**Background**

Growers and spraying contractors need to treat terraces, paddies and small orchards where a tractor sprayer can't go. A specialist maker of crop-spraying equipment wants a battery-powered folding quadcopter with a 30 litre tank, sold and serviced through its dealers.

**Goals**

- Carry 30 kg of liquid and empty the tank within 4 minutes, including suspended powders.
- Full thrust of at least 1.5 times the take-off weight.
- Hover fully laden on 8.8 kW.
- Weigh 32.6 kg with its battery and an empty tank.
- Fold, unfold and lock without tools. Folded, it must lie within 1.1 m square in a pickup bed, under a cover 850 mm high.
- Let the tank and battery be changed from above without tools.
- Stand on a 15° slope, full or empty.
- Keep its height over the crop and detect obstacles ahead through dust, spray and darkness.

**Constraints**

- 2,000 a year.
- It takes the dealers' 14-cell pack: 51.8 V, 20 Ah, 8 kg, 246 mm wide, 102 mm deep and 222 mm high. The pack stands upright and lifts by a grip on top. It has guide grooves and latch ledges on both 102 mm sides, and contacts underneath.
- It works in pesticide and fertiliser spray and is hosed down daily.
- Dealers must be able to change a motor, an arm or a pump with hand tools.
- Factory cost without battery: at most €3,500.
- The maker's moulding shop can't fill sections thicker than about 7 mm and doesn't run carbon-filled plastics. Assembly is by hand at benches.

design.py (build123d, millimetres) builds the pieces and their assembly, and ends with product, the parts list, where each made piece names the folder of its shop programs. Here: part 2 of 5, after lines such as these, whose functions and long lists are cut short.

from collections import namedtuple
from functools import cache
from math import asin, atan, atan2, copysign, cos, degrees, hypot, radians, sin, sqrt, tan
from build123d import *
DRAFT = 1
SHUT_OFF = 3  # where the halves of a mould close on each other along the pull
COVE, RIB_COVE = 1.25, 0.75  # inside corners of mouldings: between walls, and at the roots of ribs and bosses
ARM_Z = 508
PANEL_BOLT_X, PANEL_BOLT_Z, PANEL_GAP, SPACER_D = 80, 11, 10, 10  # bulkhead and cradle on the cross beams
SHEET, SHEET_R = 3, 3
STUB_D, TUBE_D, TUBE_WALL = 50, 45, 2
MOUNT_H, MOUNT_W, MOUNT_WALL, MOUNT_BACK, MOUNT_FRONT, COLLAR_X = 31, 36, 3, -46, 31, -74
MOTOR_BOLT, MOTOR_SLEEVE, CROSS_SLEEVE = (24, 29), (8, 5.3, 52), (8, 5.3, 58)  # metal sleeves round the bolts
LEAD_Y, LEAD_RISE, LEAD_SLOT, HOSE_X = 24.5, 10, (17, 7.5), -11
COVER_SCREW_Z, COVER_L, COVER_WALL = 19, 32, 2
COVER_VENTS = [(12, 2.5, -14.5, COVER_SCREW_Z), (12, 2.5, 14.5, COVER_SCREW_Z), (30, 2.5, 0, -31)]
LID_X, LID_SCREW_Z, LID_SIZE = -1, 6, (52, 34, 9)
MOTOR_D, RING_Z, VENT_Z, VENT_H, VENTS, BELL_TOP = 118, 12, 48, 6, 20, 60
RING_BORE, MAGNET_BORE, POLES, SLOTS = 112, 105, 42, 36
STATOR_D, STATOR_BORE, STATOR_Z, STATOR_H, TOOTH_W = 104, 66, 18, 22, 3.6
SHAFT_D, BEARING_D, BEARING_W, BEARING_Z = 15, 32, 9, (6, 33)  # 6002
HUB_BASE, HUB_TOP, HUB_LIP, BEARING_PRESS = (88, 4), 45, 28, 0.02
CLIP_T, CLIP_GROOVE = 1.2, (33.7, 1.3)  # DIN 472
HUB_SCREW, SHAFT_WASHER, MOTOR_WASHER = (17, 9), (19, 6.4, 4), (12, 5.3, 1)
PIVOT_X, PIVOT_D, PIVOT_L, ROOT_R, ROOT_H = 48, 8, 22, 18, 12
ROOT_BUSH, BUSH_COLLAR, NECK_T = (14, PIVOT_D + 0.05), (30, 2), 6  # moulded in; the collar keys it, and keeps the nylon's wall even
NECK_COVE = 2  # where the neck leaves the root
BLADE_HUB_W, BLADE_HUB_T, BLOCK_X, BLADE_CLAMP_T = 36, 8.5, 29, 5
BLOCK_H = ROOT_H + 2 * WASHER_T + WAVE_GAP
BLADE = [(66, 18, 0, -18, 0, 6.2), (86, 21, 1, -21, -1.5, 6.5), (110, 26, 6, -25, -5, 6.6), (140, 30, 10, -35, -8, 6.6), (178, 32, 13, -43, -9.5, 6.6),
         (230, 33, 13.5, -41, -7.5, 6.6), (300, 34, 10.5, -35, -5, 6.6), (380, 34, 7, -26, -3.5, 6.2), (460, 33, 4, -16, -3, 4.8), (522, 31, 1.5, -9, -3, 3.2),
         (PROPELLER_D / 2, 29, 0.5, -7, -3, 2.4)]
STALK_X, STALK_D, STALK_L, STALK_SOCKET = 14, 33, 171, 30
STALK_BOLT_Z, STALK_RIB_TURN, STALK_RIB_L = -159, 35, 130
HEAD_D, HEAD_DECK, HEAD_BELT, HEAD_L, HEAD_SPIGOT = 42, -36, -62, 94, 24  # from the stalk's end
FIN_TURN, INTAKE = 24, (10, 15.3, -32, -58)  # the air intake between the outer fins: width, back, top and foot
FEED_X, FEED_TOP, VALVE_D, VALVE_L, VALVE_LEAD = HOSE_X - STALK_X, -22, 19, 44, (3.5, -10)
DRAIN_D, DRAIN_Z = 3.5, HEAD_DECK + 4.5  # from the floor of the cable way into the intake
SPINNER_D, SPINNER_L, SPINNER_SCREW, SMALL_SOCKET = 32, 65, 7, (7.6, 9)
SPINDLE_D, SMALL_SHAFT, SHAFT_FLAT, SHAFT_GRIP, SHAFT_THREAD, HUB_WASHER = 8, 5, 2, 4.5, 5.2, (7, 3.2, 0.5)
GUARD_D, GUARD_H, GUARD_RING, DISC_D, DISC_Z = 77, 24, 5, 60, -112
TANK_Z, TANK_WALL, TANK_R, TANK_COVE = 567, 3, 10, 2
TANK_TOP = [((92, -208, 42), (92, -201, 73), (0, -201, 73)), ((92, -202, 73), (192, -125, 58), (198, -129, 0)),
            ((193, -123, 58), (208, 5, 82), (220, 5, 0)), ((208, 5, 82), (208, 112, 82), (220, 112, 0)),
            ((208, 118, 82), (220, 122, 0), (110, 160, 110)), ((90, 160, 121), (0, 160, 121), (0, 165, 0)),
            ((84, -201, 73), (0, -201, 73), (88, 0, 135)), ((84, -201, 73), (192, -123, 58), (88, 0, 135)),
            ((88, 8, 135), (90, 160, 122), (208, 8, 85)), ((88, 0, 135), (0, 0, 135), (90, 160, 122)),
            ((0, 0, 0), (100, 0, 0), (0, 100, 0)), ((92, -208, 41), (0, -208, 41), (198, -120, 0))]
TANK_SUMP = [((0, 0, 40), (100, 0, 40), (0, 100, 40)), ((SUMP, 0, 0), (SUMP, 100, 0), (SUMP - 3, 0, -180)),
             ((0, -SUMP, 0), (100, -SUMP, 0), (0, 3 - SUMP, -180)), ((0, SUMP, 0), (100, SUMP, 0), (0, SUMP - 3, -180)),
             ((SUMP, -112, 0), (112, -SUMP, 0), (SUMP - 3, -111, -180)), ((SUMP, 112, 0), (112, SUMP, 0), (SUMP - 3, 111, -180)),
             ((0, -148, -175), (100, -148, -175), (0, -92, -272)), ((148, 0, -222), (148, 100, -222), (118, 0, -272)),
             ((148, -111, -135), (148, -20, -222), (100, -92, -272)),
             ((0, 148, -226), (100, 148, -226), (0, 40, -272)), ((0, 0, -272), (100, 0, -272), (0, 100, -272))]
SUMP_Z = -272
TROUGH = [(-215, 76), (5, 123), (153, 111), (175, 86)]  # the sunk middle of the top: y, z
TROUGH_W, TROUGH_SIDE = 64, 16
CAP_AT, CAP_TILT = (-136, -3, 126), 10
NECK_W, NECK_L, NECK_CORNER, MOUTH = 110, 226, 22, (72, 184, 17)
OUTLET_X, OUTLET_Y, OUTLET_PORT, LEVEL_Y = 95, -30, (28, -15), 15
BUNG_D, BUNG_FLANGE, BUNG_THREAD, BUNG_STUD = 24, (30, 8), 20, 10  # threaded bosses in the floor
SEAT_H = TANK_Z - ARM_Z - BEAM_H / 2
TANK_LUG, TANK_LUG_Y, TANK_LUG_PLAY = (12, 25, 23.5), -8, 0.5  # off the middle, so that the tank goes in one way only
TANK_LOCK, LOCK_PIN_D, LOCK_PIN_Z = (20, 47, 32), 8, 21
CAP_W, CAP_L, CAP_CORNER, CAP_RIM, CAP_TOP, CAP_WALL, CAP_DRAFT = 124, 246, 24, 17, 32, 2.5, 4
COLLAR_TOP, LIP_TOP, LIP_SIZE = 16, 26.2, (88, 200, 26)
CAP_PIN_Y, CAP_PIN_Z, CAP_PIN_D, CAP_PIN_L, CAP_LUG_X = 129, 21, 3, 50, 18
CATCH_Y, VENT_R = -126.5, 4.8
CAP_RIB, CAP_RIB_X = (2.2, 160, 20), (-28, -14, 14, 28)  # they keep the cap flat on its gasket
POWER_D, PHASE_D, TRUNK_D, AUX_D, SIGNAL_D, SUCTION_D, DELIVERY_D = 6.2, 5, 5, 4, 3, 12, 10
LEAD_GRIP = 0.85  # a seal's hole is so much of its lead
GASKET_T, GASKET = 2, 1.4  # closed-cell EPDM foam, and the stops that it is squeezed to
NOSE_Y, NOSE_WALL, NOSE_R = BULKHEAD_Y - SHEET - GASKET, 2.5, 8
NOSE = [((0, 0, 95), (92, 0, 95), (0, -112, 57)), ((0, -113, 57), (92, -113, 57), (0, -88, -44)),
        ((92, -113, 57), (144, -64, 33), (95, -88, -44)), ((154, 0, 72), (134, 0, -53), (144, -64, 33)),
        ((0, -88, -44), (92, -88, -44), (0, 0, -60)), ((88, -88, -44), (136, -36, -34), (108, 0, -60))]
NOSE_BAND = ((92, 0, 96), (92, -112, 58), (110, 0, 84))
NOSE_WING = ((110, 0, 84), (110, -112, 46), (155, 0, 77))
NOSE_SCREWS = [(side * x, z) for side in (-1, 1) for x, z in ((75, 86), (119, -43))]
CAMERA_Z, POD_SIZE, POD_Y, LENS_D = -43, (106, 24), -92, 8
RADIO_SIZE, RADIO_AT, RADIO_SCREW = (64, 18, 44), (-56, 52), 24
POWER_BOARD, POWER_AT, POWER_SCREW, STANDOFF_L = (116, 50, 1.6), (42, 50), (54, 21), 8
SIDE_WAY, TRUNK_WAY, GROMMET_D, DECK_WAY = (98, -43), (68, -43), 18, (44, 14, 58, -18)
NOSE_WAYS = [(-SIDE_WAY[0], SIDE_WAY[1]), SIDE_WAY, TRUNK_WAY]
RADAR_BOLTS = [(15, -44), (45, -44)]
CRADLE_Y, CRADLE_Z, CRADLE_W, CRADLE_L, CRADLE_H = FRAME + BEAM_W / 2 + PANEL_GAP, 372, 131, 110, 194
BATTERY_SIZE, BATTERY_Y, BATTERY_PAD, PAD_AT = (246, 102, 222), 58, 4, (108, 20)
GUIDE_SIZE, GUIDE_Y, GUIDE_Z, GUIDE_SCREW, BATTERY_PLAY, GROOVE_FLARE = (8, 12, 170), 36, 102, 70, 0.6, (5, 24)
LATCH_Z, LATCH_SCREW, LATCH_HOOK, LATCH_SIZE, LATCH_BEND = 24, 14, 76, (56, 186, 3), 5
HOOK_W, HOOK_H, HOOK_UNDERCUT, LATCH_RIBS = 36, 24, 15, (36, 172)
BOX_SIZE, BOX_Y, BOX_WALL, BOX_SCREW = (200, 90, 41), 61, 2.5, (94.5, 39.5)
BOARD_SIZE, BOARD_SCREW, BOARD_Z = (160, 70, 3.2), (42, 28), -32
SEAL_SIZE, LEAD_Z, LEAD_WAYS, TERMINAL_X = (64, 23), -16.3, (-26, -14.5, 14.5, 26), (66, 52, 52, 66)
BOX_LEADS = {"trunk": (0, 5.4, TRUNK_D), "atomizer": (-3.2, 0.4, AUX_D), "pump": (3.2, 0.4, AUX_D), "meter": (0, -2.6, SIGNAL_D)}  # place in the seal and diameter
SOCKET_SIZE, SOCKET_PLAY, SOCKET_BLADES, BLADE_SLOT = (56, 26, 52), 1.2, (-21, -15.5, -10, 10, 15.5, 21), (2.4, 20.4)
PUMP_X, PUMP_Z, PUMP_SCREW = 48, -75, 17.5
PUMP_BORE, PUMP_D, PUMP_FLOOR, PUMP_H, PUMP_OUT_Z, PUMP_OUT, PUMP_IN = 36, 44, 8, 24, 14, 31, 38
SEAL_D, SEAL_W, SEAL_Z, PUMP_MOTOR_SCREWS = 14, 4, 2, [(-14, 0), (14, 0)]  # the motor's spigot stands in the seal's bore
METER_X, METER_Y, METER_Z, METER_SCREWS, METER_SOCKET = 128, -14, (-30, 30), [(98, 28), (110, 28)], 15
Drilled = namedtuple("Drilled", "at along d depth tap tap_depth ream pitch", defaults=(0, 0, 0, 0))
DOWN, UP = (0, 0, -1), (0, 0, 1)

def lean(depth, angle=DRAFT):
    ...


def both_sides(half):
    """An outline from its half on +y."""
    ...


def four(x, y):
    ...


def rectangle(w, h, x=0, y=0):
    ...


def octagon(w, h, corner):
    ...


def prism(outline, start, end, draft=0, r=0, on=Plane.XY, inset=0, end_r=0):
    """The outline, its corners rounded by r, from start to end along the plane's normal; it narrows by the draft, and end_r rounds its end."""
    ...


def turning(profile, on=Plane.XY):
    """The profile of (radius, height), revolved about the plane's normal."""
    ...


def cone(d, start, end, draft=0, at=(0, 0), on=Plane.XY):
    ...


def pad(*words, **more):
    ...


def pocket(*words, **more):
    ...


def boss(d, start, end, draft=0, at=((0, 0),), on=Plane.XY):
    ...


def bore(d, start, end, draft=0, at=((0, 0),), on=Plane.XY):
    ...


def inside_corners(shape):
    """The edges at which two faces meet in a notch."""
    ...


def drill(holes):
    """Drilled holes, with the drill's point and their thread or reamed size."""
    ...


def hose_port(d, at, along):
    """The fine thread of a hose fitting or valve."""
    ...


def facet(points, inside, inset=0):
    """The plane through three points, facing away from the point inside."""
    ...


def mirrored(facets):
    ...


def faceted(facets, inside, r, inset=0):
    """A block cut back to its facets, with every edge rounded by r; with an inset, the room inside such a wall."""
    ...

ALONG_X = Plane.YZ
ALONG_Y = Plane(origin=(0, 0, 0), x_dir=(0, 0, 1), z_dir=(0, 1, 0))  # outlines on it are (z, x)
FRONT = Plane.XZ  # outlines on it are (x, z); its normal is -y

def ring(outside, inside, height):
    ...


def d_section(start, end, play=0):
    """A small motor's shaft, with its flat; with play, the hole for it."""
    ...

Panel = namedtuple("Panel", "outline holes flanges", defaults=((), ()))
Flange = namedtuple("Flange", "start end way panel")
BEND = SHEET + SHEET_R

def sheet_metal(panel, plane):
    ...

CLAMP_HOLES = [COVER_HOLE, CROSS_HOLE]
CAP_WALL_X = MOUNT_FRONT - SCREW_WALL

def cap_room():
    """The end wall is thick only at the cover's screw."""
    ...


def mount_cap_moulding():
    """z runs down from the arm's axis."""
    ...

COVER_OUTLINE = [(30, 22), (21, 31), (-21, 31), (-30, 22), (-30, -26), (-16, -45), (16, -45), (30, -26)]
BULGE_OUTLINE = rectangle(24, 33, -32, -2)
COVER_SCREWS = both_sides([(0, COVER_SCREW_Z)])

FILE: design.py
def make_end_cover():
    with BuildPart() as part:
        pad(COVER_OUTLINE, 0, COVER_L, 4, 7)
        chamfer(part.faces().sort_by(Axis.Z)[-1].edges(), 2)
        bulge = prism(BULGE_OUTLINE, 0, COVER_L - 8, 5, 6)
        add(bulge.fillet(3, bulge.faces().sort_by(Axis.Z)[-1].edges()))
        pocket(COVER_OUTLINE, 0, COVER_L - 3, 4, 4.7, inset=COVER_WALL + 0.3)
        pocket(BULGE_OUTLINE, 0, COVER_L - 8 - COVER_WALL, 5, 4, inset=COVER_WALL + 0.3)
        for x, y in COVER_SCREWS:
            pad(rectangle(11, 10.5, x, y), COVER_L - 3, -lean(COVER_SCREW_Z - 6), 0.6)
        fillet(inside_corners(part.part), COVE)
        bore(7.5, COVER_L, 2.5, DRAFT, COVER_SCREWS)
        bore(3.3, 4, -1, DRAFT, COVER_SCREWS)
        for vent in COVER_VENTS:
            pocket(rectangle(*vent), COVER_L, COVER_L - 3, 3, 1)
    return part.part


def make_side_lid():
    """z runs outward from the mount's side."""
    length, height, depth = LID_SIZE
    with BuildPart() as part:
        pad(rectangle(length, height), 0, depth, 3, 3)
        fillet(part.faces().sort_by(Axis.Z)[-1].edges(), 1.5)
        pocket(rectangle(length, height), 0, depth - 2, 3, 1.5, inset=2)
        boss(10, depth - 1, -0.09, DRAFT, [(0, LID_SCREW_Z)])
        fillet(inside_corners(part.part), 1)
        bore(6.5, depth, 2.5, DRAFT, [(0, LID_SCREW_Z)])
        bore(3.3, 3, -1, DRAFT, [(0, LID_SCREW_Z)])
    return part.part


# ---------------------------------------------------------------- Motors and propellers

HUB_STOCK = 0.5
MOTOR_HUB_HOLES = [Drilled((x, y, 0), UP, 4.2, 15, 5, 15) for x, y in four(*MOTOR_BOLT)]


def motor_hub_casting():
    (base_d, base_t), stator_r, seat = HUB_BASE, STATOR_BORE / 2, BEARING_Z[1] + BEARING_W
    with BuildPart() as part:
        with BuildSketch(Plane.XZ):
            Polygon((BEARING_D / 2 - 0.3, -HUB_STOCK), (base_d / 2, -HUB_STOCK), (base_d / 2 - 0.2, base_t), (stator_r + 1.6, base_t),
                    (stator_r + 1.4, STATOR_Z + 0.3), (stator_r + 0.6, STATOR_Z + 0.3), (stator_r + 0.3, STATOR_Z + STATOR_H), (stator_r - 2.8, STATOR_Z + STATOR_H),
                    (stator_r - 3.2, base_t), (BEARING_D / 2 + 4, base_t), (BEARING_D / 2 + 3.4, HUB_TOP), (HUB_LIP / 2, HUB_TOP), (HUB_LIP / 2 + 0.1, seat - 0.4),
                    (BEARING_D / 2 - 0.7, seat - 0.4), align=None)
        revolve(axis=Axis.Z)
        rib = prism(rectangle(13, 3, 25), base_t - 1, STATOR_Z + STATOR_H - 3, 0.8)
        with PolarLocations(0, 6):
            add(rib)
        boss(10.5, base_t - 1, 11.5, 2, four(*MOTOR_BOLT))
        bore(3.6, -1, 12.5, 1, four(*MOTOR_BOLT))
        pocket(rectangle(*LEAD_SLOT, 0, LEAD_Y), -1, base_t + 1, DRAFT, 3)
    return part.part


def make_motor_hub():
    """Carries the stator outside and both bearings inside; the lip takes the thrust, and a circlip the rotor's weight."""
    seat, r, stator_r, top = BEARING_Z[1] + BEARING_W, (BEARING_D - BEARING_PRESS) / 2, STATOR_BORE / 2 - 0.02, STATOR_Z + STATOR_H
    with BuildPart() as part:
        add(motor_hub_casting())
        add(turning([(0, -1), (50, -1), (50, 0), (r + 0.8, 0), (r, 0.8), (r, seat), (0, seat)]), mode=Mode.SUBTRACT)
        bore(CLIP_GROOVE[0], BEARING_Z[0] - CLIP_GROOVE[1], BEARING_Z[0])
        add(turning([(stator_r, STATOR_Z), (40, STATOR_Z), (40, top + 1), (stator_r - 1.6, top + 1), (stator_r, top - 0.6)]), mode=Mode.SUBTRACT)
        drill(MOTOR_HUB_HOLES)
    return part.part


BELL_SEAT = BEARING_Z[1] + BEARING_W
BELL_FOOT = VENT_Z - 5
BELL_HOLES = [Drilled((x, y, BELL_TOP), DOWN, 3.3, 14, 4, 14) for x, y in four(*HUB_SCREW)]


def motor_bell_casting():
    r, rim = MOTOR_D / 2, VENT_Z + VENT_H
    with BuildPart() as part:
        with BuildSketch(Plane.XZ):
            Polygon((SHAFT_D / 2 - 0.4, BELL_TOP + 0.4), (23, BELL_TOP + 0.4), (25, BELL_TOP - 1.5), (r - 2, rim + 2.5), (r, rim + 1), (r + 0.05, rim), (r - 9, rim),
                    (23, BELL_TOP - 4.5), (12.5, BELL_TOP - 4.5), (12.2, BELL_SEAT + 4), (10.2, BELL_SEAT + 2), (10, BELL_SEAT - 0.4), (SHAFT_D / 2 - 0.7, BELL_SEAT - 0.4), align=None)
        revolve(axis=Axis.Z)
        post = prism(rectangle(8, 5, r - 4.1), rim, VENT_Z - 0.3, DRAFT) + prism(rectangle(5.4, 4.6, r - 5.2), VENT_Z - 0.3, BELL_FOOT, DRAFT)
        with PolarLocations(0, VENTS):
            add(post)
        boss(9, BELL_TOP - 3, HUB_TOP + 4, 2, four(*HUB_SCREW))
        bore(2.9, BELL_TOP + 1, HUB_TOP + 3, 0.6, four(*HUB_SCREW))
    return part.part


def make_motor_bell():
    """The posts between its cooling windows stand in the magnet ring."""
    r, foot = SHAFT_D / 2, RING_BORE / 2 - 0.03
    with BuildPart() as part:
        add(motor_bell_casting())
        add(turning([(0, BELL_TOP + 1), (26, BELL_TOP + 1), (26, BELL_TOP), (r + 0.5, BELL_TOP), (r, BELL_TOP - 0.5), (r, BELL_SEAT), (12, BELL_SEAT), (12, 40), (0, 40)]), mode=Mode.SUBTRACT)
        add(turning([(foot - 1.5, BELL_FOOT - 1), (62, BELL_FOOT - 1), (62, VENT_Z), (foot, VENT_Z), (foot, BELL_FOOT + 0.5)]), mode=Mode.SUBTRACT)
        drill(BELL_HOLES)
    return part.part


SHAFT_HEAD, SHAFT_L = (19, 3), BELL_TOP - BEARING_Z[0] - 0.6
SHAFT_HOLE = Drilled((0, 0, -SHAFT_L), UP, 5, 19, 6, 15)


def make_motor_shaft():
    """z = 0 is the underside of the head, which centres the blade hub; the neck is 0.03 tight in the bell."""
    (head_d, head_h), r, neck = SHAFT_HEAD, SHAFT_D / 2, BELL_SEAT - BELL_TOP + 1
    with BuildPart() as part:
        with BuildSketch(Plane.XZ):
            Polygon((0, head_h), (head_d / 2 - 0.5, head_h), (head_d / 2, head_h - 0.5), (head_d / 2, 0), (r + 0.015, 0), (r + 0.015, neck), (r, neck - 0.5),
                    (r, 0.8 - SHAFT_L), (r - 0.8, -SHAFT_L), (0, -SHAFT_L), align=None)
        revolve(axis=Axis.Z)
        drill([SHAFT_HOLE])
    return part.part


BEARING_GAP = BEARING_Z[1] - BEARING_Z[0] - BEARING_W
OUTER_SPACER, INNER_SPACER = (31.75, 28.55), (19, 15.4)


def make_outer_spacer():
    return ring(*OUTER_SPACER, BEARING_GAP)


def make_inner_spacer():
    return ring(*INNER_SPACER, BEARING_GAP)


def make_stator():
    """Wound stator with its three terminals."""
    top = STATOR_Z + STATOR_H
    with BuildPart() as part:
        add(turning([(STATOR_BORE / 2, STATOR_Z), (37, STATOR_Z), (37, top), (STATOR_BORE / 2, top)]))
        with BuildPart(mode=Mode.PRIVATE) as tooth:
            pad(rectangle(15, TOOTH_W, 43.5), STATOR_Z, top)
            pad(rectangle(1.8, 7.2, STATOR_D / 2 - 1.05), STATOR_Z, top)
            pad(octagon(5.8, STATOR_H + 8, 1.8), 38, 49, on=ALONG_X.shift_origin((0, 0, STATOR_Z + STATOR_H / 2)))
        with PolarLocations(0, SLOTS):
            add(tooth.part)
        pad(rectangle(18, 13, 0, LEAD_Y + 3.5), top, top + 3)
    return part.part


def make_magnet_ring():
    with BuildPart() as part:
        add(turning([(RING_BORE / 2, RING_Z), (MOTOR_D / 2 - 1, RING_Z), (MOTOR_D / 2, RING_Z + 1), (MOTOR_D / 2, VENT_Z), (RING_BORE / 2, VENT_Z)]))
        magnet = prism(rectangle(4, 6.6, MAGNET_BORE / 2 + 2), STATOR_Z, STATOR_Z + STATOR_H)
        with PolarLocations(0, POLES):
            add(magnet)
    return part.part


PIVOTS = [(PIVOT_X, 0), (-PIVOT_X, 0)]
PIVOT_SEAT, CLAMP_WINDOW, CLAMP_POCKET, CLAMP_POCKET_X = PIVOT_L - BLADE_CLAMP_T - BLOCK_H, (16, 14), (12, 22, 2), 31


def make_blade_hub():
    with BuildPart() as part:
        with BuildSketch():
            SlotCenterToCenter(2 * PIVOT_X, BLADE_HUB_W)
        extrude(amount=BLADE_HUB_T)
        with BuildSketch(Plane.XY.offset(BLADE_HUB_T)):
            Rectangle(2 * BLOCK_X, BLADE_HUB_W)
        extrude(amount=BLOCK_H)
        bore(SHAFT_HEAD[0] + 0.1, 0, BLADE_HUB_T + BLOCK_H)
        bore(4.5, 0, BLADE_HUB_T + BLOCK_H, at=four(*HUB_SCREW))
        bore(6, 0, BLADE_HUB_T, at=PIVOTS)
        bore(PIVOT_D, BLADE_HUB_T - PIVOT_SEAT, BLADE_HUB_T, at=PIVOTS)
    return part.part


def make_blade_clamp():
    with BuildPart() as part:
        with BuildSketch():
            SlotCenterToCenter(2 * PIVOT_X, BLADE_HUB_W)
            RectangleRounded(*CLAMP_WINDOW, 4, mode=Mode.SUBTRACT)
        extrude(amount=BLADE_CLAMP_T)
        with BuildSketch(Plane.XY.offset(BLADE_CLAMP_T)):
            with GridLocations(2 * CLAMP_POCKET_X, 0, 2, 1):
                RectangleRounded(*CLAMP_POCKET[:2], 4)
        extrude(amount=-CLAMP_POCKET[2], mode=Mode.SUBTRACT)
        bore(4.5, 0, BLADE_CLAMP_T, at=four(*HUB_SCREW))
        bore(PIVOT_D, 0, BLADE_CLAMP_T, at=PIVOTS)
    return part.part


def blade_rows(count=25):
    """The blade's sections at even steps, on a smooth curve through the given ones."""
    start, length = BLADE[0][0], BLADE[-1][0] - BLADE[0][0]
    curves = [Edge.make_spline([(row[0], row[k]) for row in BLADE], parameters=[(row[0] - start) / length for row in BLADE]) for k in range(1, 6)]
    return [(start + length * k / (count - 1), *(curve.geom_adaptor().Value(k / (count - 1)).Y() for curve in curves)) for k in range(count)]


def blade_camber(share, lead_y, lead_z, trail_y, trail_z):
    arch = 0.16 * (lead_y - trail_y - 24) * share * (1 - share)
    return lead_y + (trail_y - lead_y) * share, lead_z + (trail_z - lead_z) * share + arch


def blade_section(radius, *edges):
    """A cambered airfoil, from the trailing edge over the back to the nose and home along the face; it is full in front and thin behind, against flutter."""
    def at(share, side):
        half = 0.45 * share + 1.09 * (edges[4] - 0.3) * sqrt(share) * (1 - share ** 2) ** 2
        y, z = blade_camber(share, *edges[:4])
        return Vector(radius - PIVOT_X, y, z + side * half)
    steps = range(-8, 9)
    points = [at((k / 8) ** 2, -1 if k > 0 else 1) for k in steps]
    return Face(Wire([Edge.make_spline(points, parameters=list(steps)), Edge.make_line(points[-1], points[0])]))


def make_blade_bush():
    (outside, inside), (collar, thick) = ROOT_BUSH, BUSH_COLLAR
    with BuildPart() as part:
        boss(outside, -ROOT_H / 2, ROOT_H / 2)
        boss(collar, -thick / 2, thick / 2)
        bore(inside, -ROOT_H, ROOT_H)
    return part.part


def blade_neck():
    """A flat tongue from the root into the airfoil, with a cove above and below."""
    with BuildPart() as part:
        with BuildSketch(Plane.XZ) as profile:
            Polygon(*both_sides([(2 * ROOT_R, NECK_T / 2), (ROOT_R, NECK_T / 2), (ROOT_R - 1, ROOT_H), (0, ROOT_H)]), align=None)
            fillet(profile.vertices().group_by(Axis.X)[2], NECK_COVE)
        revolve(axis=Axis.Z)
        with BuildSketch():
            Polygon((0, ROOT_R - 0.5), (0, 0.5 - ROOT_R), (20, 0.5 - ROOT_R), (30, -5), (30, 13), (20, ROOT_R - 0.5), align=None)
        extrude(amount=ROOT_H / 2, both=True, taper=2, mode=Mode.INTERSECT)
    return part.part


@cache
def make_left_blade():
    """Turns anticlockwise from above; its origin is the pivot. It rises gently from its root, so that its pull runs straight through the neck."""
    with BuildPart() as part:
        loft([blade_section(*row) for row in blade_rows()])
        add(blade_neck())
        with BuildSketch():
            Circle(ROOT_R)
            split(bisect_by=ALONG_X.offset(0.3 - ROOT_R))
        extrude(amount=ROOT_H / 2, both=True, taper=1)
        bore(ROOT_BUSH[0], -ROOT_H, ROOT_H)
        add(make_blade_bush(), mode=Mode.SUBTRACT)
    return part.part


def make_right_blade():
    with BuildPart() as part:
        add(make_left_blade())
        mirror(about=Plane.XZ, mode=Mode.REPLACE)
    return part.part


# ---------------------------------------------------------------- Atomizers

STALK_HOLES = [*CLAMP_HOLES, Drilled((STALK_X, STALK_D / 2, -STALK_BOLT_Z), (0, -1, 0), 4.5, STALK_D + 2)]
STALK_ROOT = TUBE_D / 2 - 10
STALK_TIP = STALK_D - 2 * lean(STALK_L - STALK_ROOT, 0.6)


def stalk_moulding():
    """A mount cap with a tube for the atomizer; the origin is on the rotor's axis."""
    with BuildPart() as part:
        add(mount_cap_moulding())
        boss(STALK_D, STALK_ROOT, STALK_L, 0.6, [(STALK_X, 0)])
        pad(rectangle(4, STALK_D + 6, STALK_X), STALK_ROOT, STALK_L / 2 + 15, 0.6)
        rib = prism(rectangle(8, 4.5, STALK_D / 2 - 1.5), STALK_ROOT, STALK_RIB_L, 0.6)
        add([Pos(STALK_X, 0, 0) * Rot(0, 0, side * STALK_RIB_TURN) * rib for side in (-1, 1)])
        cable_way = cone(STALK_D - 8.6, STALK_ROOT, STALK_L - STALK_SOCKET, 0.6, (STALK_X, 0)) & prism(rectangle(2 * CAP_WALL_X - 0.5, 60), 0, STALK_L, 0.6)
        add([cap_room(), cable_way], mode=Mode.SUBTRACT)
        bore(STALK_TIP - 4, STALK_L, STALK_L - STALK_SOCKET, 0.6, [(STALK_X, 0)])
        bore(13.4, STALK_ROOT, MOUNT_H, DRAFT, [(HOSE_X - 0.5, 0)])
    return part.part


def make_stalk():
    with BuildPart() as part:
        add(stalk_moulding())
        drill(STALK_HOLES)
    return part.part


HEAD_HOLES = [Drilled((0, STALK_TIP / 2 - 2, STALK_BOLT_Z + STALK_L), (0, -1, 0), 4.5, STALK_TIP - 2), hose_port(10, (FEED_X, 0, FEED_TOP), DOWN),
              Drilled((1 - STALK_TIP / 2, *VALVE_LEAD), (1, 0, 0), SIGNAL_D + 0.5, 6), Drilled((INTAKE[1], 0, DRAIN_Z), (-1, 0, 0), DRAIN_D, 6.5)]
FEED_STEP = HEAD_BELT + 3
SPINNER_SCREWS = both_sides([(0, SPINNER_SCREW)])


def head_rooms():
    """The cable way from above, and the motor's room from below."""
    return [cone(STALK_TIP - 8.6, HEAD_SPIGOT, HEAD_DECK + 3, 0.6), cone(HEAD_D - 6.4, -HEAD_L, HEAD_DECK, 0.6)]


def intake():
    width, back, top, foot = INTAKE
    return prism(rectangle(12, width, back + 6), top, foot, SHUT_OFF)


def head_moulding():
    """z = 0 is the stalk's end. The motor hangs under the deck, in the air that the disc draws; the liquid runs down a pipe beside it."""
    r, spigot = HEAD_D / 2, STALK_TIP / 2 - 2.2
    with BuildPart() as part:
        with BuildSketch(Plane.XZ):
            Polygon((0, HEAD_SPIGOT), (spigot - 0.35, HEAD_SPIGOT), (spigot, 0), (spigot + 1.2, 0), (spigot + 1.6, HEAD_DECK + 4.5), (r - 1.5, HEAD_DECK + 2),
                    (r - 0.4, HEAD_DECK), (r, HEAD_BELT), (r - 0.4, -HEAD_L), (0, -HEAD_L), align=None)
        revolve(axis=Axis.Z)
        for d, end in ((15.6, FEED_TOP), (10, -HEAD_L)):
            boss(d, HEAD_BELT, end, 0.6, [(FEED_X, 0)])
        pad(rectangle(5, 4.5, FEED_X + 4), HEAD_BELT, 4 - HEAD_L, 0.6)
        for turn, reach, top in ((90, 28, -44), (-90, 28, -44), (FIN_TURN, 30, -14), (-FIN_TURN, 30, -14)):
            fin = prism([(13, top), (reach, HEAD_BELT + 5), (reach + 0.2, HEAD_BELT), (13, HEAD_BELT)], -3, 3, on=FRONT)
            add((fin & prism(rectangle(80, 3.6), HEAD_BELT, 0, 0.6)).rotate(Axis.Z, turn))
        add([*head_rooms(), intake()], mode=Mode.SUBTRACT)
        for d, end in ((8.6, FEED_TOP), (6.2, -HEAD_L)):
            bore(d, end, FEED_STEP, 0.6, [(FEED_X, 0)])
        bore(3.3, HEAD_DECK, HEAD_DECK + 3, at=SPINNER_SCREWS)
        bore(SMALL_SOCKET[0] + 0.2, HEAD_DECK, HEAD_DECK + 3)
    return part.part


def make_atomizer_head():
    with BuildPart() as part:
        add(head_moulding())
        drill(HEAD_HOLES)
    return part.part


def guard_room():
    r = GUARD_D / 2
    return turning([(0, -2.5), (19, -2.5), (r - 5.5, -7), (r - 2.9, GUARD_RING - GUARD_H), (r - 2.6, -GUARD_H), (0, -GUARD_H)])


SCOOP_UNDER = [(FEED_X - 9, 1), (FEED_X - 5.5, -5), (FEED_X - 1, -8.5), (FEED_X + 8, -10.5)]
SCOOP_FLOOR = [(FEED_X - 4.5, 1), (FEED_X - 3.6, -3.6), (FEED_X, -6.6), (FEED_X + 8, -8.5)]


def above(line, width):
    return prism([*line, (line[-1][0], 3), (line[0][0], 3)], -width / 2, width / 2, on=FRONT)


def scoop_mouth():
    """The room in front of the scoop."""
    return cone(40, -12, -2.5, SHUT_OFF)


def scoop():
    """Under the feed pipe: it turns the liquid in over the motor's nose, which it cools, to the disc's middle, so that the spray leaves all round."""
    block = prism(rectangle(13, 11, FEED_X), -11, 0, DRAFT) & above(SCOOP_UNDER, 14)
    trough = prism(rectangle(20, 7, FEED_X), 1, -11, DRAFT) & above(SCOOP_FLOOR, 14)
    return block - trough - scoop_mouth()


def make_disc_guard():
    """z = 0 is the head's end; four struts carry a ring round the disc, and the motor passes through the middle."""
    r, strut = GUARD_D / 2, 3
    with BuildPart() as part:
        with BuildSketch(Plane.XZ):
            Polygon((0, 2), (HEAD_D / 2 - 3.35, 2), (HEAD_D / 2 - 3.3, 0), (19.5, 0), (r - 3.5, -5), (r - 0.3, GUARD_RING - GUARD_H), (r, -GUARD_H), (0, -GUARD_H), align=None)
        revolve(axis=Axis.Z)
        add(guard_room(), mode=Mode.SUBTRACT)
        bore(SPINNER_D + 0.8, 2, -3, DRAFT)
        window = prism([(strut, strut), (r + 5, strut), (r + 5, r + 5), (strut, r + 5)], 3, GUARD_RING - GUARD_H, DRAFT) - cone(39.6, -GUARD_H, 3, DRAFT)
        with PolarLocations(0, 4, start_angle=45):
            add(window, mode=Mode.SUBTRACT)
            add(prism(rectangle(4, 10, SPINNER_D / 2 - 0.2), 2, -3, DRAFT), mode=Mode.SUBTRACT)  # air ways
        add(scoop())
    return part.part


def make_spray_disc():
    """The vanes fling the liquid off the rim and blow air through it."""
    r = DISC_D / 2
    with BuildPart() as part:
        with BuildSketch(Plane.XZ):
            Polygon((0, 0), (r, 0), (r, 2), (5, 2), (4.8, SHAFT_GRIP), (0, SHAFT_GRIP), align=None)
        revolve(axis=Axis.Z)
        with PolarLocations(0, 12):
            add(prism(rectangle(r - 11, 1.6, (r + 9) / 2), 1, 7, DRAFT))
        add(d_section(0, SHAFT_GRIP, 0.05), mode=Mode.SUBTRACT)
    return part.part


# ---------------------------------------------------------------- Tank

CAP_PLANE = Plane(Location(CAP_AT, (0, -CAP_TILT, 0)))


def neck_facets():
    top = [CAP_PLANE.from_local_coords(p) for p in octagon(NECK_W, NECK_L, NECK_CORNER)]
    flare = lambda p: Vector((p.X - CAP_AT[0]) * 0.02, (p.Y - CAP_AT[1]) * 0.02, -50)
    return [top[:3], ((0, 0, 45), (1, 0, 45), (0, 1, 45)), *((a, b, a + flare(a)) for a, b in zip(top, top[1:] + top[:1]))]


def trough(wall):
    with BuildPart() as part:
        for x, rise in ((-TROUGH_W - TROUGH_SIDE, TROUGH_SIDE), (-TROUGH_W, 0), (TROUGH_W, 0), (TROUGH_W + TROUGH_SIDE, TROUGH_SIDE)):
            with BuildSketch(ALONG_X.offset(x * (1 + 0.4 * wall / TROUGH_W))) as section:
                Polygon(*((y, z + rise) for y, z in TROUGH), (TROUGH[-1][0], 200), (TROUGH[0][0], 200), align=None)
                if wall:
                    offset(amount=wall, kind=Kind.INTERSECTION)
                fillet(section.vertices().sort_by(Axis.X)[2:-2], TANK_R - wall)
        loft(ruled=True)
    return part.part

@cache
def tank_body(wall=0):
    """The tank's outside, or with a wall its inside."""
    with BuildPart() as part:
        add(faceted(mirrored(TANK_TOP), (0, 0, 50), TANK_R, wall))
        add(trough(wall), mode=Mode.SUBTRACT)
        for facets, inside, r in ((mirrored(TANK_SUMP), (0, 0, -100), TANK_R), (neck_facets(), (CAP_AT[0], 0, 90), TANK_R - 2)):
            add(faceted(facets, inside, r, wall))
            fillet(part.edges(Select.NEW), TANK_COVE + wall)
    return part.part


BUNGS = [(OUTLET_X, OUTLET_Y), (-OUTLET_X, OUTLET_Y), (0, LEVEL_Y)]
TANK_HOLES = [Drilled((x, y, SUMP_Z), UP, BUNG_D, 8) for x, y in BUNGS]


def make_tank():
    with BuildPart() as part:
        add(tank_body())
        add(tank_body(TANK_WALL), mode=Mode.SUBTRACT)
        pocket(rectangle(*MOUTH[:2]), 1, -TANK_WALL - 2, r=MOUTH[2], on=CAP_PLANE)
        drill(TANK_HOLES)
    return part.part


TANK_LUG_HOLES = [Drilled((TANK_LUG[0] / 2, 0, LOCK_PIN_Z - SEAT_H), (-1, 0, 0), LOCK_PIN_D + 1, TANK_LUG[0] + 1)]


def make_tank_lug():
    """Welded under each shoulder."""
    with BuildPart() as part:
        pad(rectangle(*TANK_LUG[:2]), 0, -TANK_LUG[2])
        drill(TANK_LUG_HOLES)
    return part.part


def make_tank_bung():
    """Weld-in threaded boss; z = 0 is its underside."""
    (flange_d, height), r = BUNG_FLANGE, BUNG_THREAD / 2
    with BuildPart() as part:
        add(turning([(r, 0), (flange_d / 2, 0), (flange_d / 2, height), (BUNG_D / 2, height), (BUNG_D / 2, height + TANK_WALL), (r, height + TANK_WALL)]))
    return part.part


def bung_plug():
    """A stud for the boss, and a hexagon under it."""
    with BuildPart() as part:
        with BuildSketch():
            RegularPolygon(12, 6, major_radius=False)
        extrude(amount=-5)
        boss(BUNG_THREAD, 0, BUNG_STUD)
    return part.part


def make_tank_outlet():
    """Suction filter: it unscrews for cleaning and to drain the tank. Its coupling points to +y, and shuts when the hose is pulled."""
    # The mesh over its windows is left undrawn
    with BuildPart() as part:
        add(bung_plug())
        add(turning([(0, 46), (7.5, 46), (8.5, 45), (8.5, 0), (9, 0), (9, -25), (0, -25)]))
        boss(17, 0, OUTLET_PORT[0], at=[(OUTLET_PORT[1], 0)], on=ALONG_Y)
        bore(12, -20, 44)
        bore(9, 0, OUTLET_PORT[0], at=[(OUTLET_PORT[1], 0)], on=ALONG_Y)
        with PolarLocations(0, 3):
            add(prism(rectangle(20, 4.5), BUNG_STUD + 1, 42), mode=Mode.SUBTRACT)
    return part.part


LEVEL_SOCKET = -12


def make_level_switch():
    with BuildPart() as part:
        add(bung_plug())
        add(turning([(0, 48), (4, 48), (4, 42), (7.5, 42), (7.5, 24), (4, 24), (4, 0), (5, 0), (5, LEVEL_SOCKET), (0, LEVEL_SOCKET)]))
    return part.part


# ---------------------------------------------------------------- Filler

CAP_OUTLINE, LIP_R = octagon(CAP_W, CAP_L, CAP_CORNER), LIP_SIZE[2]
COLLAR_DECK, CAP_CEILING, CAP_GASKET_T = COLLAR_TOP - CAP_WALL, CAP_TOP - 3, 4
COLLAR_LUG_X, LUG_HEEL = CAP_LUG_X + 4.6, [(CAP_PIN_Y + 1.5, COLLAR_DECK), (CAP_PIN_Y + 4.9, CAP_PIN_Z - 1.5)]
COLLAR_HOLES = [Drilled((side * (COLLAR_LUG_X + 2), CAP_PIN_Y, CAP_PIN_Z), (-side, 0, 0), CAP_PIN_D, 5) for side in (-1, 1)]
CAP_HOLES = [Drilled((CAP_LUG_X + 2, CAP_PIN_Y, CAP_PIN_Z), (-1, 0, 0), CAP_PIN_D + 0.3, 2 * CAP_LUG_X + 5)]
TAB_Y, TAB_W, TAB_FOOT, BARB_W, BARB = CATCH_Y - 0.8, 36, 3, 16, 2.3


def lip(inset, start, end, draft=0):
    """The filler's mouth, so much smaller all round."""
    return prism(rectangle(LIP_SIZE[0] - 2 * inset, LIP_SIZE[1] - 2 * inset), start, end, draft, LIP_R - inset)


def lug(profile, x, base, top):
    """A hinge lug, 4 thick at its base."""
    return prism(profile, x - 3, x + 3, on=ALONG_X) & prism(rectangle(4, 60, x, CAP_PIN_Y), base, top, DRAFT)


def collar_moulding():
    with BuildPart() as part:
        pad(CAP_OUTLINE, COLLAR_DECK, COLLAR_TOP, 3, 10)
        pad(CAP_OUTLINE, COLLAR_DECK, 0, 2, 10)
        pocket(CAP_OUTLINE, 0, COLLAR_DECK, DRAFT, 7, inset=CAP_WALL + 0.3)
        add([lip(0, COLLAR_DECK, 0, DRAFT), lip(0, COLLAR_DECK, LIP_TOP, DRAFT)])
        add([lip(2.3, 0, COLLAR_DECK, DRAFT), lip(2.3, LIP_TOP, COLLAR_TOP, DRAFT), lip(7, COLLAR_DECK, COLLAR_TOP)], mode=Mode.SUBTRACT)
        y, z = CAP_PIN_Y, CAP_PIN_Z
        add([lug([(y - 8, COLLAR_DECK), *LUG_HEEL, (y + 4.7, z + 2.5), (y + 2.5, z + 4.7), (y - 2.5, z + 4.7), (y - 4.5, z + 2.5), (y - 4.8, COLLAR_TOP), (y - 7.9, COLLAR_TOP)],
                 side * COLLAR_LUG_X, COLLAR_DECK, CAP_TOP) for side in (-1, 1)])
        pad([(CATCH_Y, COLLAR_DECK), (CATCH_Y + 6, COLLAR_DECK), (CATCH_Y + 6, COLLAR_TOP), (CATCH_Y + 1.8, COLLAR_TOP), (CATCH_Y, COLLAR_DECK + 0.7)], -BARB_W / 2 - 2, BARB_W / 2 + 2, on=ALONG_X)
    return part.part


def make_filler_collar():
    """Welded on the tank's neck; its lip presses into the cap's gasket."""
    with BuildPart() as part:
        add(collar_moulding())
        drill(COLLAR_HOLES)
    return part.part


def barb_window():
    """The steel that forms the barb's top comes down between the tab and the cap's wall."""
    top, foot = CAP_TOP + 1, COLLAR_DECK - 0.1
    wall = lambda z: (lean(z - foot, CAP_DRAFT) - lean(CAP_RIM - foot, CAP_DRAFT) - CAP_L / 2, z)
    way = prism([(TAB_Y - 0.6, top), (TAB_Y - 0.6 + lean(top - foot, 0.6), foot), wall(foot), wall(top)], -TAB_W, TAB_W, on=ALONG_X)
    return way & prism(rectangle(BARB_W + 0.5 + 2 * lean(top - foot, SHUT_OFF), 40, 0, TAB_Y), top, foot, SHUT_OFF)


def cap_moulding():
    with BuildPart() as part:
        pad(CAP_OUTLINE, CAP_RIM, CAP_TOP, CAP_DRAFT, 10)
        chamfer(part.faces().sort_by(Axis.Z)[-1].edges(), 2)
        pocket(CAP_OUTLINE, CAP_RIM, CAP_CEILING, CAP_DRAFT, 7.5, inset=CAP_WALL + 0.3)
        for side in (-1, 1):
            add(prism(rectangle(30, CAP_L - 56, side * 22), CAP_TOP, CAP_TOP - 1.2, 20, 5)
                - prism(rectangle(22, CAP_L - 64, side * 22), CAP_TOP - 1.2, CAP_TOP, 20, 3), mode=Mode.SUBTRACT)
        add([lip(inset, CAP_CEILING, CAP_CEILING - 3) - lip(inset + 1.8, CAP_CEILING, CAP_CEILING - 3) for inset in (-4.3, 5)])
        for x in CAP_RIB_X:
            pad(rectangle(*CAP_RIB[:2], x), CAP_CEILING, CAP_CEILING - CAP_RIB[2], 0.6)
        y, z = CAP_PIN_Y, CAP_PIN_Z
        add([lug([(y - 8, CAP_RIM), (y + 4.6, CAP_RIM), (y + 4, z + 4), (y - 7.5, CAP_TOP - 3)], side * CAP_LUG_X, CAP_RIM, CAP_TOP) for side in (-1, 1)])
        # The latch: a tab that hangs from a bridge, with a barb under the collar's catch and ribs for the thumb
        tab = [(-CAP_L / 2 - 0.2, CAP_TOP - 2.5), (-CAP_L / 2, CAP_RIM), (-CAP_L / 2 + 2, CAP_RIM), (-CAP_L / 2 + 3.5, CAP_TOP - 0.5), (TAB_Y - 2.1, CAP_TOP - 0.5), (TAB_Y - 2.4, CAP_RIM), (TAB_Y - 2.1, TAB_FOOT),
               (TAB_Y - 0.3, TAB_FOOT), (TAB_Y, CAP_RIM), (TAB_Y - 0.2, CAP_TOP - 2.5)]
        add(prism(tab, -TAB_W, TAB_W, on=ALONG_X) & (prism(rectangle(TAB_W, 40, 0, TAB_Y), CAP_RIM, CAP_TOP, SHUT_OFF) + prism(rectangle(TAB_W, 40, 0, TAB_Y), CAP_RIM, 0, DRAFT)))
        for x in (-12, -4, 4, 12):
            pad(rectangle(2.4, 3, x, TAB_Y - 2.9), CAP_RIM, CAP_TOP - 3, DRAFT)
        add(barb_window(), mode=Mode.SUBTRACT)
        barb = [(TAB_Y - 1, COLLAR_DECK - 0.1), (TAB_Y + BARB, COLLAR_DECK - 0.1), (TAB_Y + BARB - 0.1, COLLAR_DECK - 1.1), (TAB_Y - 1, COLLAR_DECK - 7)]
        add(prism(barb, -BARB_W, BARB_W, on=ALONG_X) & prism(rectangle(BARB_W, 40, 0, TAB_Y), COLLAR_DECK, 0, DRAFT))
        bore(5, CAP_CEILING, CAP_TOP)
        bore(2, CAP_CEILING, CAP_TOP, at=[(VENT_R, 0), (0, VENT_R), (-VENT_R, 0), (0, -VENT_R)])
    return part.part


def make_tank_cap():
    with BuildPart() as part:
        add(cap_moulding())
        drill(CAP_HOLES)
    return part.part


CAP_GASKET = (-2.54, 5.04)  # a little wider than its groove


def make_cap_gasket():
    with BuildPart() as part:
        add(lip(CAP_GASKET[0], 0, CAP_GASKET_T))
        add(lip(CAP_GASKET[1], 0, CAP_GASKET_T), mode=Mode.SUBTRACT)
    return part.part


def make_vent_valve():
    """Its umbrella lets air in through the cap's four holes, and the duckbill in its stem lets it out."""
    with BuildPart() as part:
        add(turning([(0, 1), (3.2, 1), (3.2, 0), (2.5, 0), (2.5, -3), (7, -3), (6, -4.5), (0, -5)]))
    return part.part


BASKET_H, BASKET_SLOTS = 56, [(x, 8 * k) for x in (-12, 12) for k in range(-8, 9)]


def make_strainer():
    """z = 0 is the underside of the flange that it hangs by."""
    with BuildPart() as part:
        add([lip(3, 0, 2), lip(9.5, 0, -BASKET_H, 3)])
        add(lip(11.3, 2, 2 - BASKET_H, 3), mode=Mode.SUBTRACT)
        add([prism(rectangle(18, 2, *spot), -BASKET_H, 2 - BASKET_H) for spot in BASKET_SLOTS], mode=Mode.SUBTRACT)
    return part.part


# ---------------------------------------------------------------- Pumps

PUMP_SCREWS = four(PUMP_SCREW, PUMP_SCREW)
PUMP_OUTLET = Plane((0, 0, PUMP_OUT_Z), x_dir=(0, 1, 0), z_dir=(1, 0, 0))
O_RING = (35.5, 1.5)
GLAND_R, GLAND_H, RING_LEAD, RING_LEAD_ANGLE, RING_LEAD_R = PUMP_BORE / 2 + 1, 3.2, 1.2, 20, 0.3  # gland and lead-ins after ISO 3601-2


def pump_lugs(start, end):
    x = PUMP_SCREW * sqrt(2)
    lug = cone(8, start, end, DRAFT, (x, 0)) + prism(rectangle(5, 7.4, x - 2.5), start, end, DRAFT)
    return [lug.rotate(Axis.Z, turn) for turn in (45, 135, 225, 315)]


def pump_chamber():
    r = PUMP_BORE / 2
    return turning([(0, PUMP_FLOOR), (r - 0.2, PUMP_FLOOR), (r, PUMP_H - GLAND_H), (GLAND_R, PUMP_H - GLAND_H), (GLAND_R, PUMP_H - RING_LEAD),
                    (GLAND_R + lean(RING_LEAD, RING_LEAD_ANGLE), PUMP_H), (0, PUMP_H)])


def pump_outlet_bore():
    return cone(8, PUMP_OUT, PUMP_BORE / 2 - 2, 0.6, on=PUMP_OUTLET)


PUMP_HOLES, PUMP_COVER_HOLES = [hose_port(10, (PUMP_OUT, 0, PUMP_OUT_Z), (-1, 0, 0))], [hose_port(12, (0, 0, PUMP_IN - PUMP_H), DOWN)]


def pump_moulding():
    with BuildPart() as part:
        for end in (0, PUMP_H):
            boss(PUMP_D, PUMP_OUT_Z, end, DRAFT)
            add(pump_lugs(PUMP_OUT_Z, end))
        boss(15.5, PUMP_BORE / 2 - 2, PUMP_OUT, 1.5, on=PUMP_OUTLET)
        add([pump_chamber(), pump_outlet_bore()], mode=Mode.SUBTRACT)
        fillet([edge for edge in part.edges().filter_by(GeomType.CIRCLE) if edge.arc_center.Z > PUMP_H - 2 and abs(edge.radius - GLAND_R) < 1], RING_LEAD_R)
        add(turning([(SEAL_D / 2 + 2.5, 0), (PUMP_BORE / 2 + 0.5, 0), (PUMP_BORE / 2 + 0.3, PUMP_FLOOR - 2.5), (SEAL_D / 2 + 2.7, PUMP_FLOOR - 2.5)]), mode=Mode.SUBTRACT)
        add(turning([(0, 0), (SEAL_D / 2 + 0.3, 0), (SEAL_D / 2, 0.5), (SEAL_D / 2, SEAL_Z + SEAL_W), (0, SEAL_Z + SEAL_W)]), mode=Mode.SUBTRACT)
        bore(SPINDLE_D + 1, SEAL_Z + SEAL_W, PUMP_FLOOR)
        pocket(rectangle(2, PUMP_D + 2), 0, SEAL_Z, 3)  # drains what passes the seal
        bore(3.8, 0, PUMP_H, 0.6, PUMP_SCREWS)
    return part.part


def make_pump_housing():
    with BuildPart() as part:
        add(pump_moulding())
        drill(PUMP_HOLES)
    return part.part


PUMP_SPIGOT = 4.5


def pump_cover_recess():
    return cone(PUMP_BORE - 5, 3, 2.5 - PUMP_SPIGOT, DRAFT)


def pump_cover_moulding():
    """z = 0 lies on the housing; the inlet is in the middle."""
    with BuildPart() as part:
        boss(PUMP_D, 0, 3)
        add(pump_lugs(0, 3))
        r, foot = O_RING[0] / 2 + 0.05, RING_LEAD - PUMP_SPIGOT
        add(turning([(0, 0), (r, 0), (r - lean(foot), foot), (r - lean(foot) - lean(RING_LEAD, RING_LEAD_ANGLE), -PUMP_SPIGOT), (0, -PUMP_SPIGOT)]))
        fillet(part.edges().filter_by(GeomType.CIRCLE).filter_by_position(Axis.Z, -PUMP_SPIGOT - 1, -1), RING_LEAD_R)
        add(pump_cover_recess(), mode=Mode.SUBTRACT)
        boss(18, 2 - PUMP_SPIGOT, PUMP_IN - PUMP_H, 1.5)
        bore(10, -PUMP_SPIGOT, PUMP_IN - PUMP_H, 0.6)
        bore(3.4, 0, 3, at=PUMP_SCREWS)
    return part.part


def make_pump_cover():
    with BuildPart() as part:
        add(pump_cover_moulding())
        drill(PUMP_COVER_HOLES)
    return part.part


IMPELLER_H = PUMP_H - PUMP_SPIGOT - PUMP_FLOOR - 1.6


def make_impeller():
    r = PUMP_BORE / 2 - 2.5
    with BuildPart() as part:
        with BuildSketch(Plane.XZ):
            Polygon((0, 0), (r, 0), (r, 2), (4.6, 2), (4.4, SHAFT_GRIP), (0, SHAFT_GRIP), align=None)
        revolve(axis=Axis.Z)
        with PolarLocations(0, 6):
            add(prism([(6.5, -0.9), (r - 1, -0.9), (r - 1, 0.9), (6.5, 0.9)], 1, IMPELLER_H, DRAFT))
        add(d_section(0, SHAFT_GRIP, 0.05), mode=Mode.SUBTRACT)
    return part.part


# ---------------------------------------------------------------- Battery cradle and power box

def cradle_side(side):
    x, level = side * CRADLE_W, ARM_Z - CRADLE_Z
    tab_edge = [(side * (CRADLE_W - BEND), 0, z) for z in (14, level + 24)]
    tab = Panel([*tab_edge, *((side * u, 0, z) for u, z in ((68, level + 24), (68, level - 24), (90, level - 46), (90, 14)))],
                [*(((side * PANEL_BOLT_X, 0, level + z), 5.5) for z in (-PANEL_BOLT_Z, PANEL_BOLT_Z)), *(((side * u, 0, z), 3.4) for u, z in METER_SCREWS)])
    outline = [(BEND, BEND), (CRADLE_L, BEND), (CRADLE_L, CRADLE_H - 8), (CRADLE_L - 8, CRADLE_H), (BEND, CRADLE_H)]
    hook = (HOOK_W + 6, HOOK_H + 10, BATTERY_Y, LATCH_Z + LATCH_HOOK + HOOK_H / 2)
    holes = [*(((x, BATTERY_Y + y, GUIDE_Z + z), 3.4) for y, z in four(GUIDE_Y, GUIDE_SCREW)), *(((x, BATTERY_Y + y, LATCH_Z), 3.4) for y in (-LATCH_SCREW, LATCH_SCREW) if side > 0),
             *([(x, y, z) for y, z in rectangle(*window)] for window in (hook, (46, 46, BATTERY_Y, 62), (46, 40, BATTERY_Y, 160)))]
    wall = Panel([(x, y, z) for y, z in outline], holes, [Flange((x, BEND, 14), (x, BEND, level + 24), (-side, 0, 0), tab)])
    return Flange((side * (CRADLE_W - BEND), BEND, 0), (side * (CRADLE_W - BEND), CRADLE_L, 0), UP, wall)


APRON_W = PUMP_X + 27
CRADLE = Panel([(x, y, 0) for x, y in rectangle(2 * (CRADLE_W - BEND), CRADLE_L - BEND, 0, (CRADLE_L + BEND) / 2)],
               [*(((x, BOX_Y + y, 0), 3.8) for x, y in four(*BOX_SCREW)), [(x, y, 0) for x, y in rectangle(SOCKET_SIZE[0] + 2 * SOCKET_PLAY, SOCKET_SIZE[1] + 2 * SOCKET_PLAY, 0, BOX_Y)]],
               [Flange((-APRON_W, BEND, 0), (APRON_W, BEND, 0), DOWN,
                       Panel([(x, 0, z) for x, z in ((-APRON_W, -SHEET_R), (APRON_W, -SHEET_R), (APRON_W, PUMP_Z - 21), (APRON_W - 4, PUMP_Z - 25), (4 - APRON_W, PUMP_Z - 25), (-APRON_W, PUMP_Z - 21))],
                             [((side * PUMP_X + x, 0, PUMP_Z + z), d) for side in (-1, 1) for x, z, d in ((0, 0, SEAL_D + 0.3), *((*spot, 3.4) for spot in PUMP_SCREWS + PUMP_MOTOR_SCREWS))])),
                cradle_side(1), cradle_side(-1)])


def make_battery_cradle():
    """Floor and side walls for the battery, tabs for the rear beam, and an apron for the pumps."""
    with BuildPart() as part:
        add(sheet_metal(CRADLE, Plane.XY))
    return part.part


GUIDE_HOLES = [Drilled((GUIDE_SIZE[0] / 2, 0, z), (-1, 0, 0), 2.5, GUIDE_SIZE[0] + 3, 3, GUIDE_SIZE[0] + 3) for z in (-GUIDE_SCREW, GUIDE_SCREW)]
GUIDE_LEAD = 58


def make_battery_guide():
    """Four of them have the battery 70 deep before it meets the latch."""
    thickness, width, length = GUIDE_SIZE
    with BuildPart() as part:
        step = lean(thickness / 2, GUIDE_LEAD)
        pad([(-thickness / 2, -length / 2), (thickness / 2, -length / 2), (thickness / 2, length / 2 + step), (-thickness / 2, length / 2 - step)], -width / 2, width / 2, on=FRONT)
        drill(GUIDE_HOLES)
    return part.part


LATCH_REACH = CRADLE_W - BATTERY_SIZE[0] / 2 + 4
HOOK_ROOT = LATCH_HOOK + lean(LATCH_REACH, HOOK_UNDERCUT)
HOOK_WINDOW_W = HOOK_W + 1.4


def hook_window():
    """The core that forms the hook's undercut comes through the leaf."""
    window = rectangle(HOOK_WINDOW_W, HOOK_ROOT - LATCH_HOOK + 3, 0, (HOOK_ROOT + LATCH_HOOK - 3) / 2)
    return prism(window, -LATCH_SIZE[2], 0, SHUT_OFF, inset=-lean(LATCH_SIZE[2], SHUT_OFF))


def make_battery_latch():
    """One leaf, so that one hand is free to lift: y runs up it and z toward the battery, whose pull draws the undercut hook in."""
    width, length, thickness = LATCH_SIZE
    with BuildPart() as part:
        pad(rectangle(width, length, 0, length / 2 - 8), -thickness, 0, 0, 4)
        hook = prism([(HOOK_ROOT, 0), (LATCH_HOOK, LATCH_REACH), (LATCH_HOOK + 2, LATCH_REACH), (HOOK_ROOT + 3, 0)], -width, width, on=ALONG_X)
        add(hook & prism(rectangle(HOOK_W, 60, 0, LATCH_HOOK), 0, LATCH_REACH, DRAFT))
        toe = LATCH_HOOK + HOOK_H - 3
        ramp = prism([(HOOK_ROOT + 1, 0), (toe + 0.2, 0), (toe, 1.6), (LATCH_HOOK + 1.5, LATCH_REACH - 0.2)], -width, width, on=ALONG_X)
        add([ramp & prism(rectangle(2.6, 60, x, LATCH_HOOK), 0, LATCH_REACH, DRAFT) for x in (-15, -5, 5, 15)])
        fillet(inside_corners(part.part).filter_by_position(Axis.Z, -1, 1).filter_by_position(Axis.Y, HOOK_ROOT + 2, toe + 1), RIB_COVE)
        for side in (-1, 1):
            pad(rectangle(2.6, LATCH_RIBS[1] - LATCH_RIBS[0], side * (width / 2 - 5), sum(LATCH_RIBS) / 2), -thickness, -thickness - 7, DRAFT)
        fillet(inside_corners(part.part).filter_by_position(Axis.Z, -thickness - 1, -1), COVE)
        add(hook_window(), mode=Mode.SUBTRACT)
        bore(3.4, -thickness, 0, at=[(-LATCH_SCREW, 0), (LATCH_SCREW, 0)])
    return part.part


BOX_OUTLINE, BOX_H, BOX_STOP_D, BOX_SCREW_DEPTH = rectangle(*BOX_SIZE[:2]), BOX_SIZE[2], 5.8, 16


def box_cores():
    """The screw posts are hollow from below."""
    return [cone(5.2, -BOX_H, -BOX_SCREW_DEPTH - BOX_WALL, 0.6, spot) for spot in four(*BOX_SCREW)]


def seal_notch(side):
    return prism(rectangle(12, SEAL_SIZE[0], side * BOX_SIZE[0] / 2), 1, -SEAL_SIZE[1], SHUT_OFF)


@cache
def make_power_box():
    """z = 0 is the rim; it hangs under the cradle's floor."""
    with BuildPart() as part:
        pad(BOX_OUTLINE, 0, -BOX_H, DRAFT, 6)
        fillet(part.faces().sort_by(Axis.Z)[0].edges(), 3)
        pocket(BOX_OUTLINE, 0, BOX_WALL - BOX_H, DRAFT, 3.5, inset=BOX_WALL, end_r=COVE)
        inside = prism(BOX_OUTLINE, 0, 2 - BOX_H, DRAFT, 4.5, inset=1.5)
        add([cone(10.4, 2 - BOX_H, 0, 0.6, spot) & inside for spot in four(*BOX_SCREW)])
        boss(7, 2 - BOX_H, BOARD_Z, DRAFT, four(*BOARD_SCREW))
        fillet(inside_corners(part.part), RIB_COVE)
        boss(BOX_STOP_D, 0, GASKET, 3, four(*BOX_SCREW))
        bore(2.9, GASKET, -BOX_SCREW_DEPTH, 0.6, four(*BOX_SCREW))
        add(box_cores(), mode=Mode.SUBTRACT)
        bore(2.4, BOARD_Z, 1.5 - BOX_H, 0.6, four(*BOARD_SCREW))
        add([seal_notch(1), seal_notch(-1)], mode=Mode.SUBTRACT)
    return part.part


def make_box_gasket():
    """Seals the box's rim, and the socket's flange too, against the cradle's floor."""
    with BuildPart() as part:
        pad(BOX_OUTLINE, 0, GASKET_T, r=6)
        pocket(rectangle(*SOCKET_SIZE[:2]), 0, GASKET_T, r=3)
        bore(BOX_STOP_D + 0.2, 0, GASKET_T, at=four(*BOX_SCREW))
    return part.part


SEAL_X = BOX_SIZE[0] / 2 - 5


def make_lead_seal():
    """Rubber cable entry, in its place in the box's left wall."""
    with BuildPart() as part:
        pad(rectangle(4.5, SEAL_SIZE[0] + 4, SEAL_X + 2.25), 0, -SEAL_SIZE[1] - 2)
        add(make_power_box(), mode=Mode.SUBTRACT)
        for y, z, d in (*((y, 0, POWER_D) for y in LEAD_WAYS), *BOX_LEADS.values()):
            bore(LEAD_GRIP * d, 0, BOX_SIZE[0], at=[(y, LEAD_Z + z)], on=ALONG_X)
    return part.part


def circuit_board(size, screw, slots=()):
    with BuildPart() as part:
        with BuildSketch():
            Rectangle(*size[:2])
            with Locations(*four(*screw)):
                Circle(1.6, mode=Mode.SUBTRACT)
            for x in slots:
                with Locations((x, 0)):
                    SlotOverall(*BLADE_SLOT[::-1], rotation=90, mode=Mode.SUBTRACT)
        extrude(amount=size[2])
    return part.part


def make_distribution_board():
    return circuit_board(BOARD_SIZE, BOARD_SCREW, SOCKET_BLADES)


def make_power_board():
    return circuit_board(POWER_BOARD, POWER_SCREW)


# ---------------------------------------------------------------- Nose and radar

NOSE_MIDDLE = (0, -36, 12)


@cache
def nose_body(wall=0):
    """The nose's outside, or with a wall its inside; it runs on past the rim."""
    behind = ((0, 30, 0), (1, 30, 0), (0, 30, 1))
    with BuildPart() as part:
        add(faceted([*mirrored(NOSE), behind], NOSE_MIDDLE, NOSE_R, wall))
        for side in (-1, 1):
            with BuildPart(mode=Mode.SUBTRACT):
                with Locations((side * 140, -46, 82)):
                    Box(140, 200, 120)
                for points in (NOSE_BAND, NOSE_WING):
                    split(bisect_by=facet([(side * x, y, z) for x, y, z in points], NOSE_MIDDLE, wall), keep=Keep.TOP)
        pad(rectangle(*POD_SIZE, 0, CAMERA_Z), 20, -POD_Y - wall, DRAFT, POD_SIZE[1] / 2 - 0.5 - wall, FRONT, wall)
    return part.part


def make_nose_shell():
    with BuildPart() as part:
        add(nose_body())
        add(nose_body(NOSE_WALL), mode=Mode.SUBTRACT)
        split(bisect_by=FRONT, keep=Keep.TOP)
        fillet(inside_corners(part.part), COVE)
        for x, z in NOSE_SCREWS:
            rib = prism(rectangle(3.4, 16, x, z + (8 if z > 0 else -8)), 50, 0, 0.6, on=FRONT) + cone(8, 50, 0, 0.6, (x, z), FRONT)
            add(rib & nose_body(NOSE_WALL / 2))
            boss(6.2, 0, -GASKET, 3, [(x, z)], FRONT)
            add(cone(2.9, -GASKET, 50, 0.6, (x, z), FRONT) & nose_body(NOSE_WALL), mode=Mode.SUBTRACT)
        pocket(rectangle(*POD_SIZE, 0, CAMERA_Z), -POD_Y, -POD_Y - 0.8, 20, POD_SIZE[1] / 2 - 4.5, FRONT, 4)
        bore(LENS_D + 2, -POD_Y - NOSE_WALL, -POD_Y, at=[(0, CAMERA_Z)], on=FRONT)
    return part.part


def nose_rim(inset=0):
    """The bulkhead's outline: the shell's facets where they meet the rim."""
    top, side, under, chin = (facet(NOSE[k], NOSE_MIDDLE, inset) for k in (0, 3, 4, 5))
    band, wing = (facet(points, NOSE_MIDDLE, inset) for points in (NOSE_BAND, NOSE_WING))
    planes = [top, band, wing, side, chin, under]
    half = [FRONT.intersect(a.intersect(b)) for a, b in zip(planes, planes[1:])]
    return [*((p.X, 0, p.Z) for p in half), *((-p.X, 0, p.Z) for p in half[::-1])]


BULKHEAD_PLANE = FRONT.offset(-GASKET - SHEET)
POWER_SCREWS = [(POWER_AT[0] + x, POWER_AT[1] + z) for x, z in four(*POWER_SCREW)]
RADIO_SCREWS = [(RADIO_AT[0] + x, RADIO_AT[1]) for x in (-RADIO_SCREW, RADIO_SCREW)]
BULKHEAD = Panel(nose_rim(1), [((x, 0, z), d) for spots, d in ((four(PANEL_BOLT_X, PANEL_BOLT_Z), 5.5), (NOSE_SCREWS, 3.8), (POWER_SCREWS, 4.2), (RADIO_SCREWS, 3.4),
                                                               (NOSE_WAYS, GROMMET_D), (RADAR_BOLTS, 4.5)) for x, z in spots])


def make_bulkhead():
    with BuildPart() as part:
        add(sheet_metal(BULKHEAD, BULKHEAD_PLANE))
    return part.part


NOSE_GASKET_W = 5
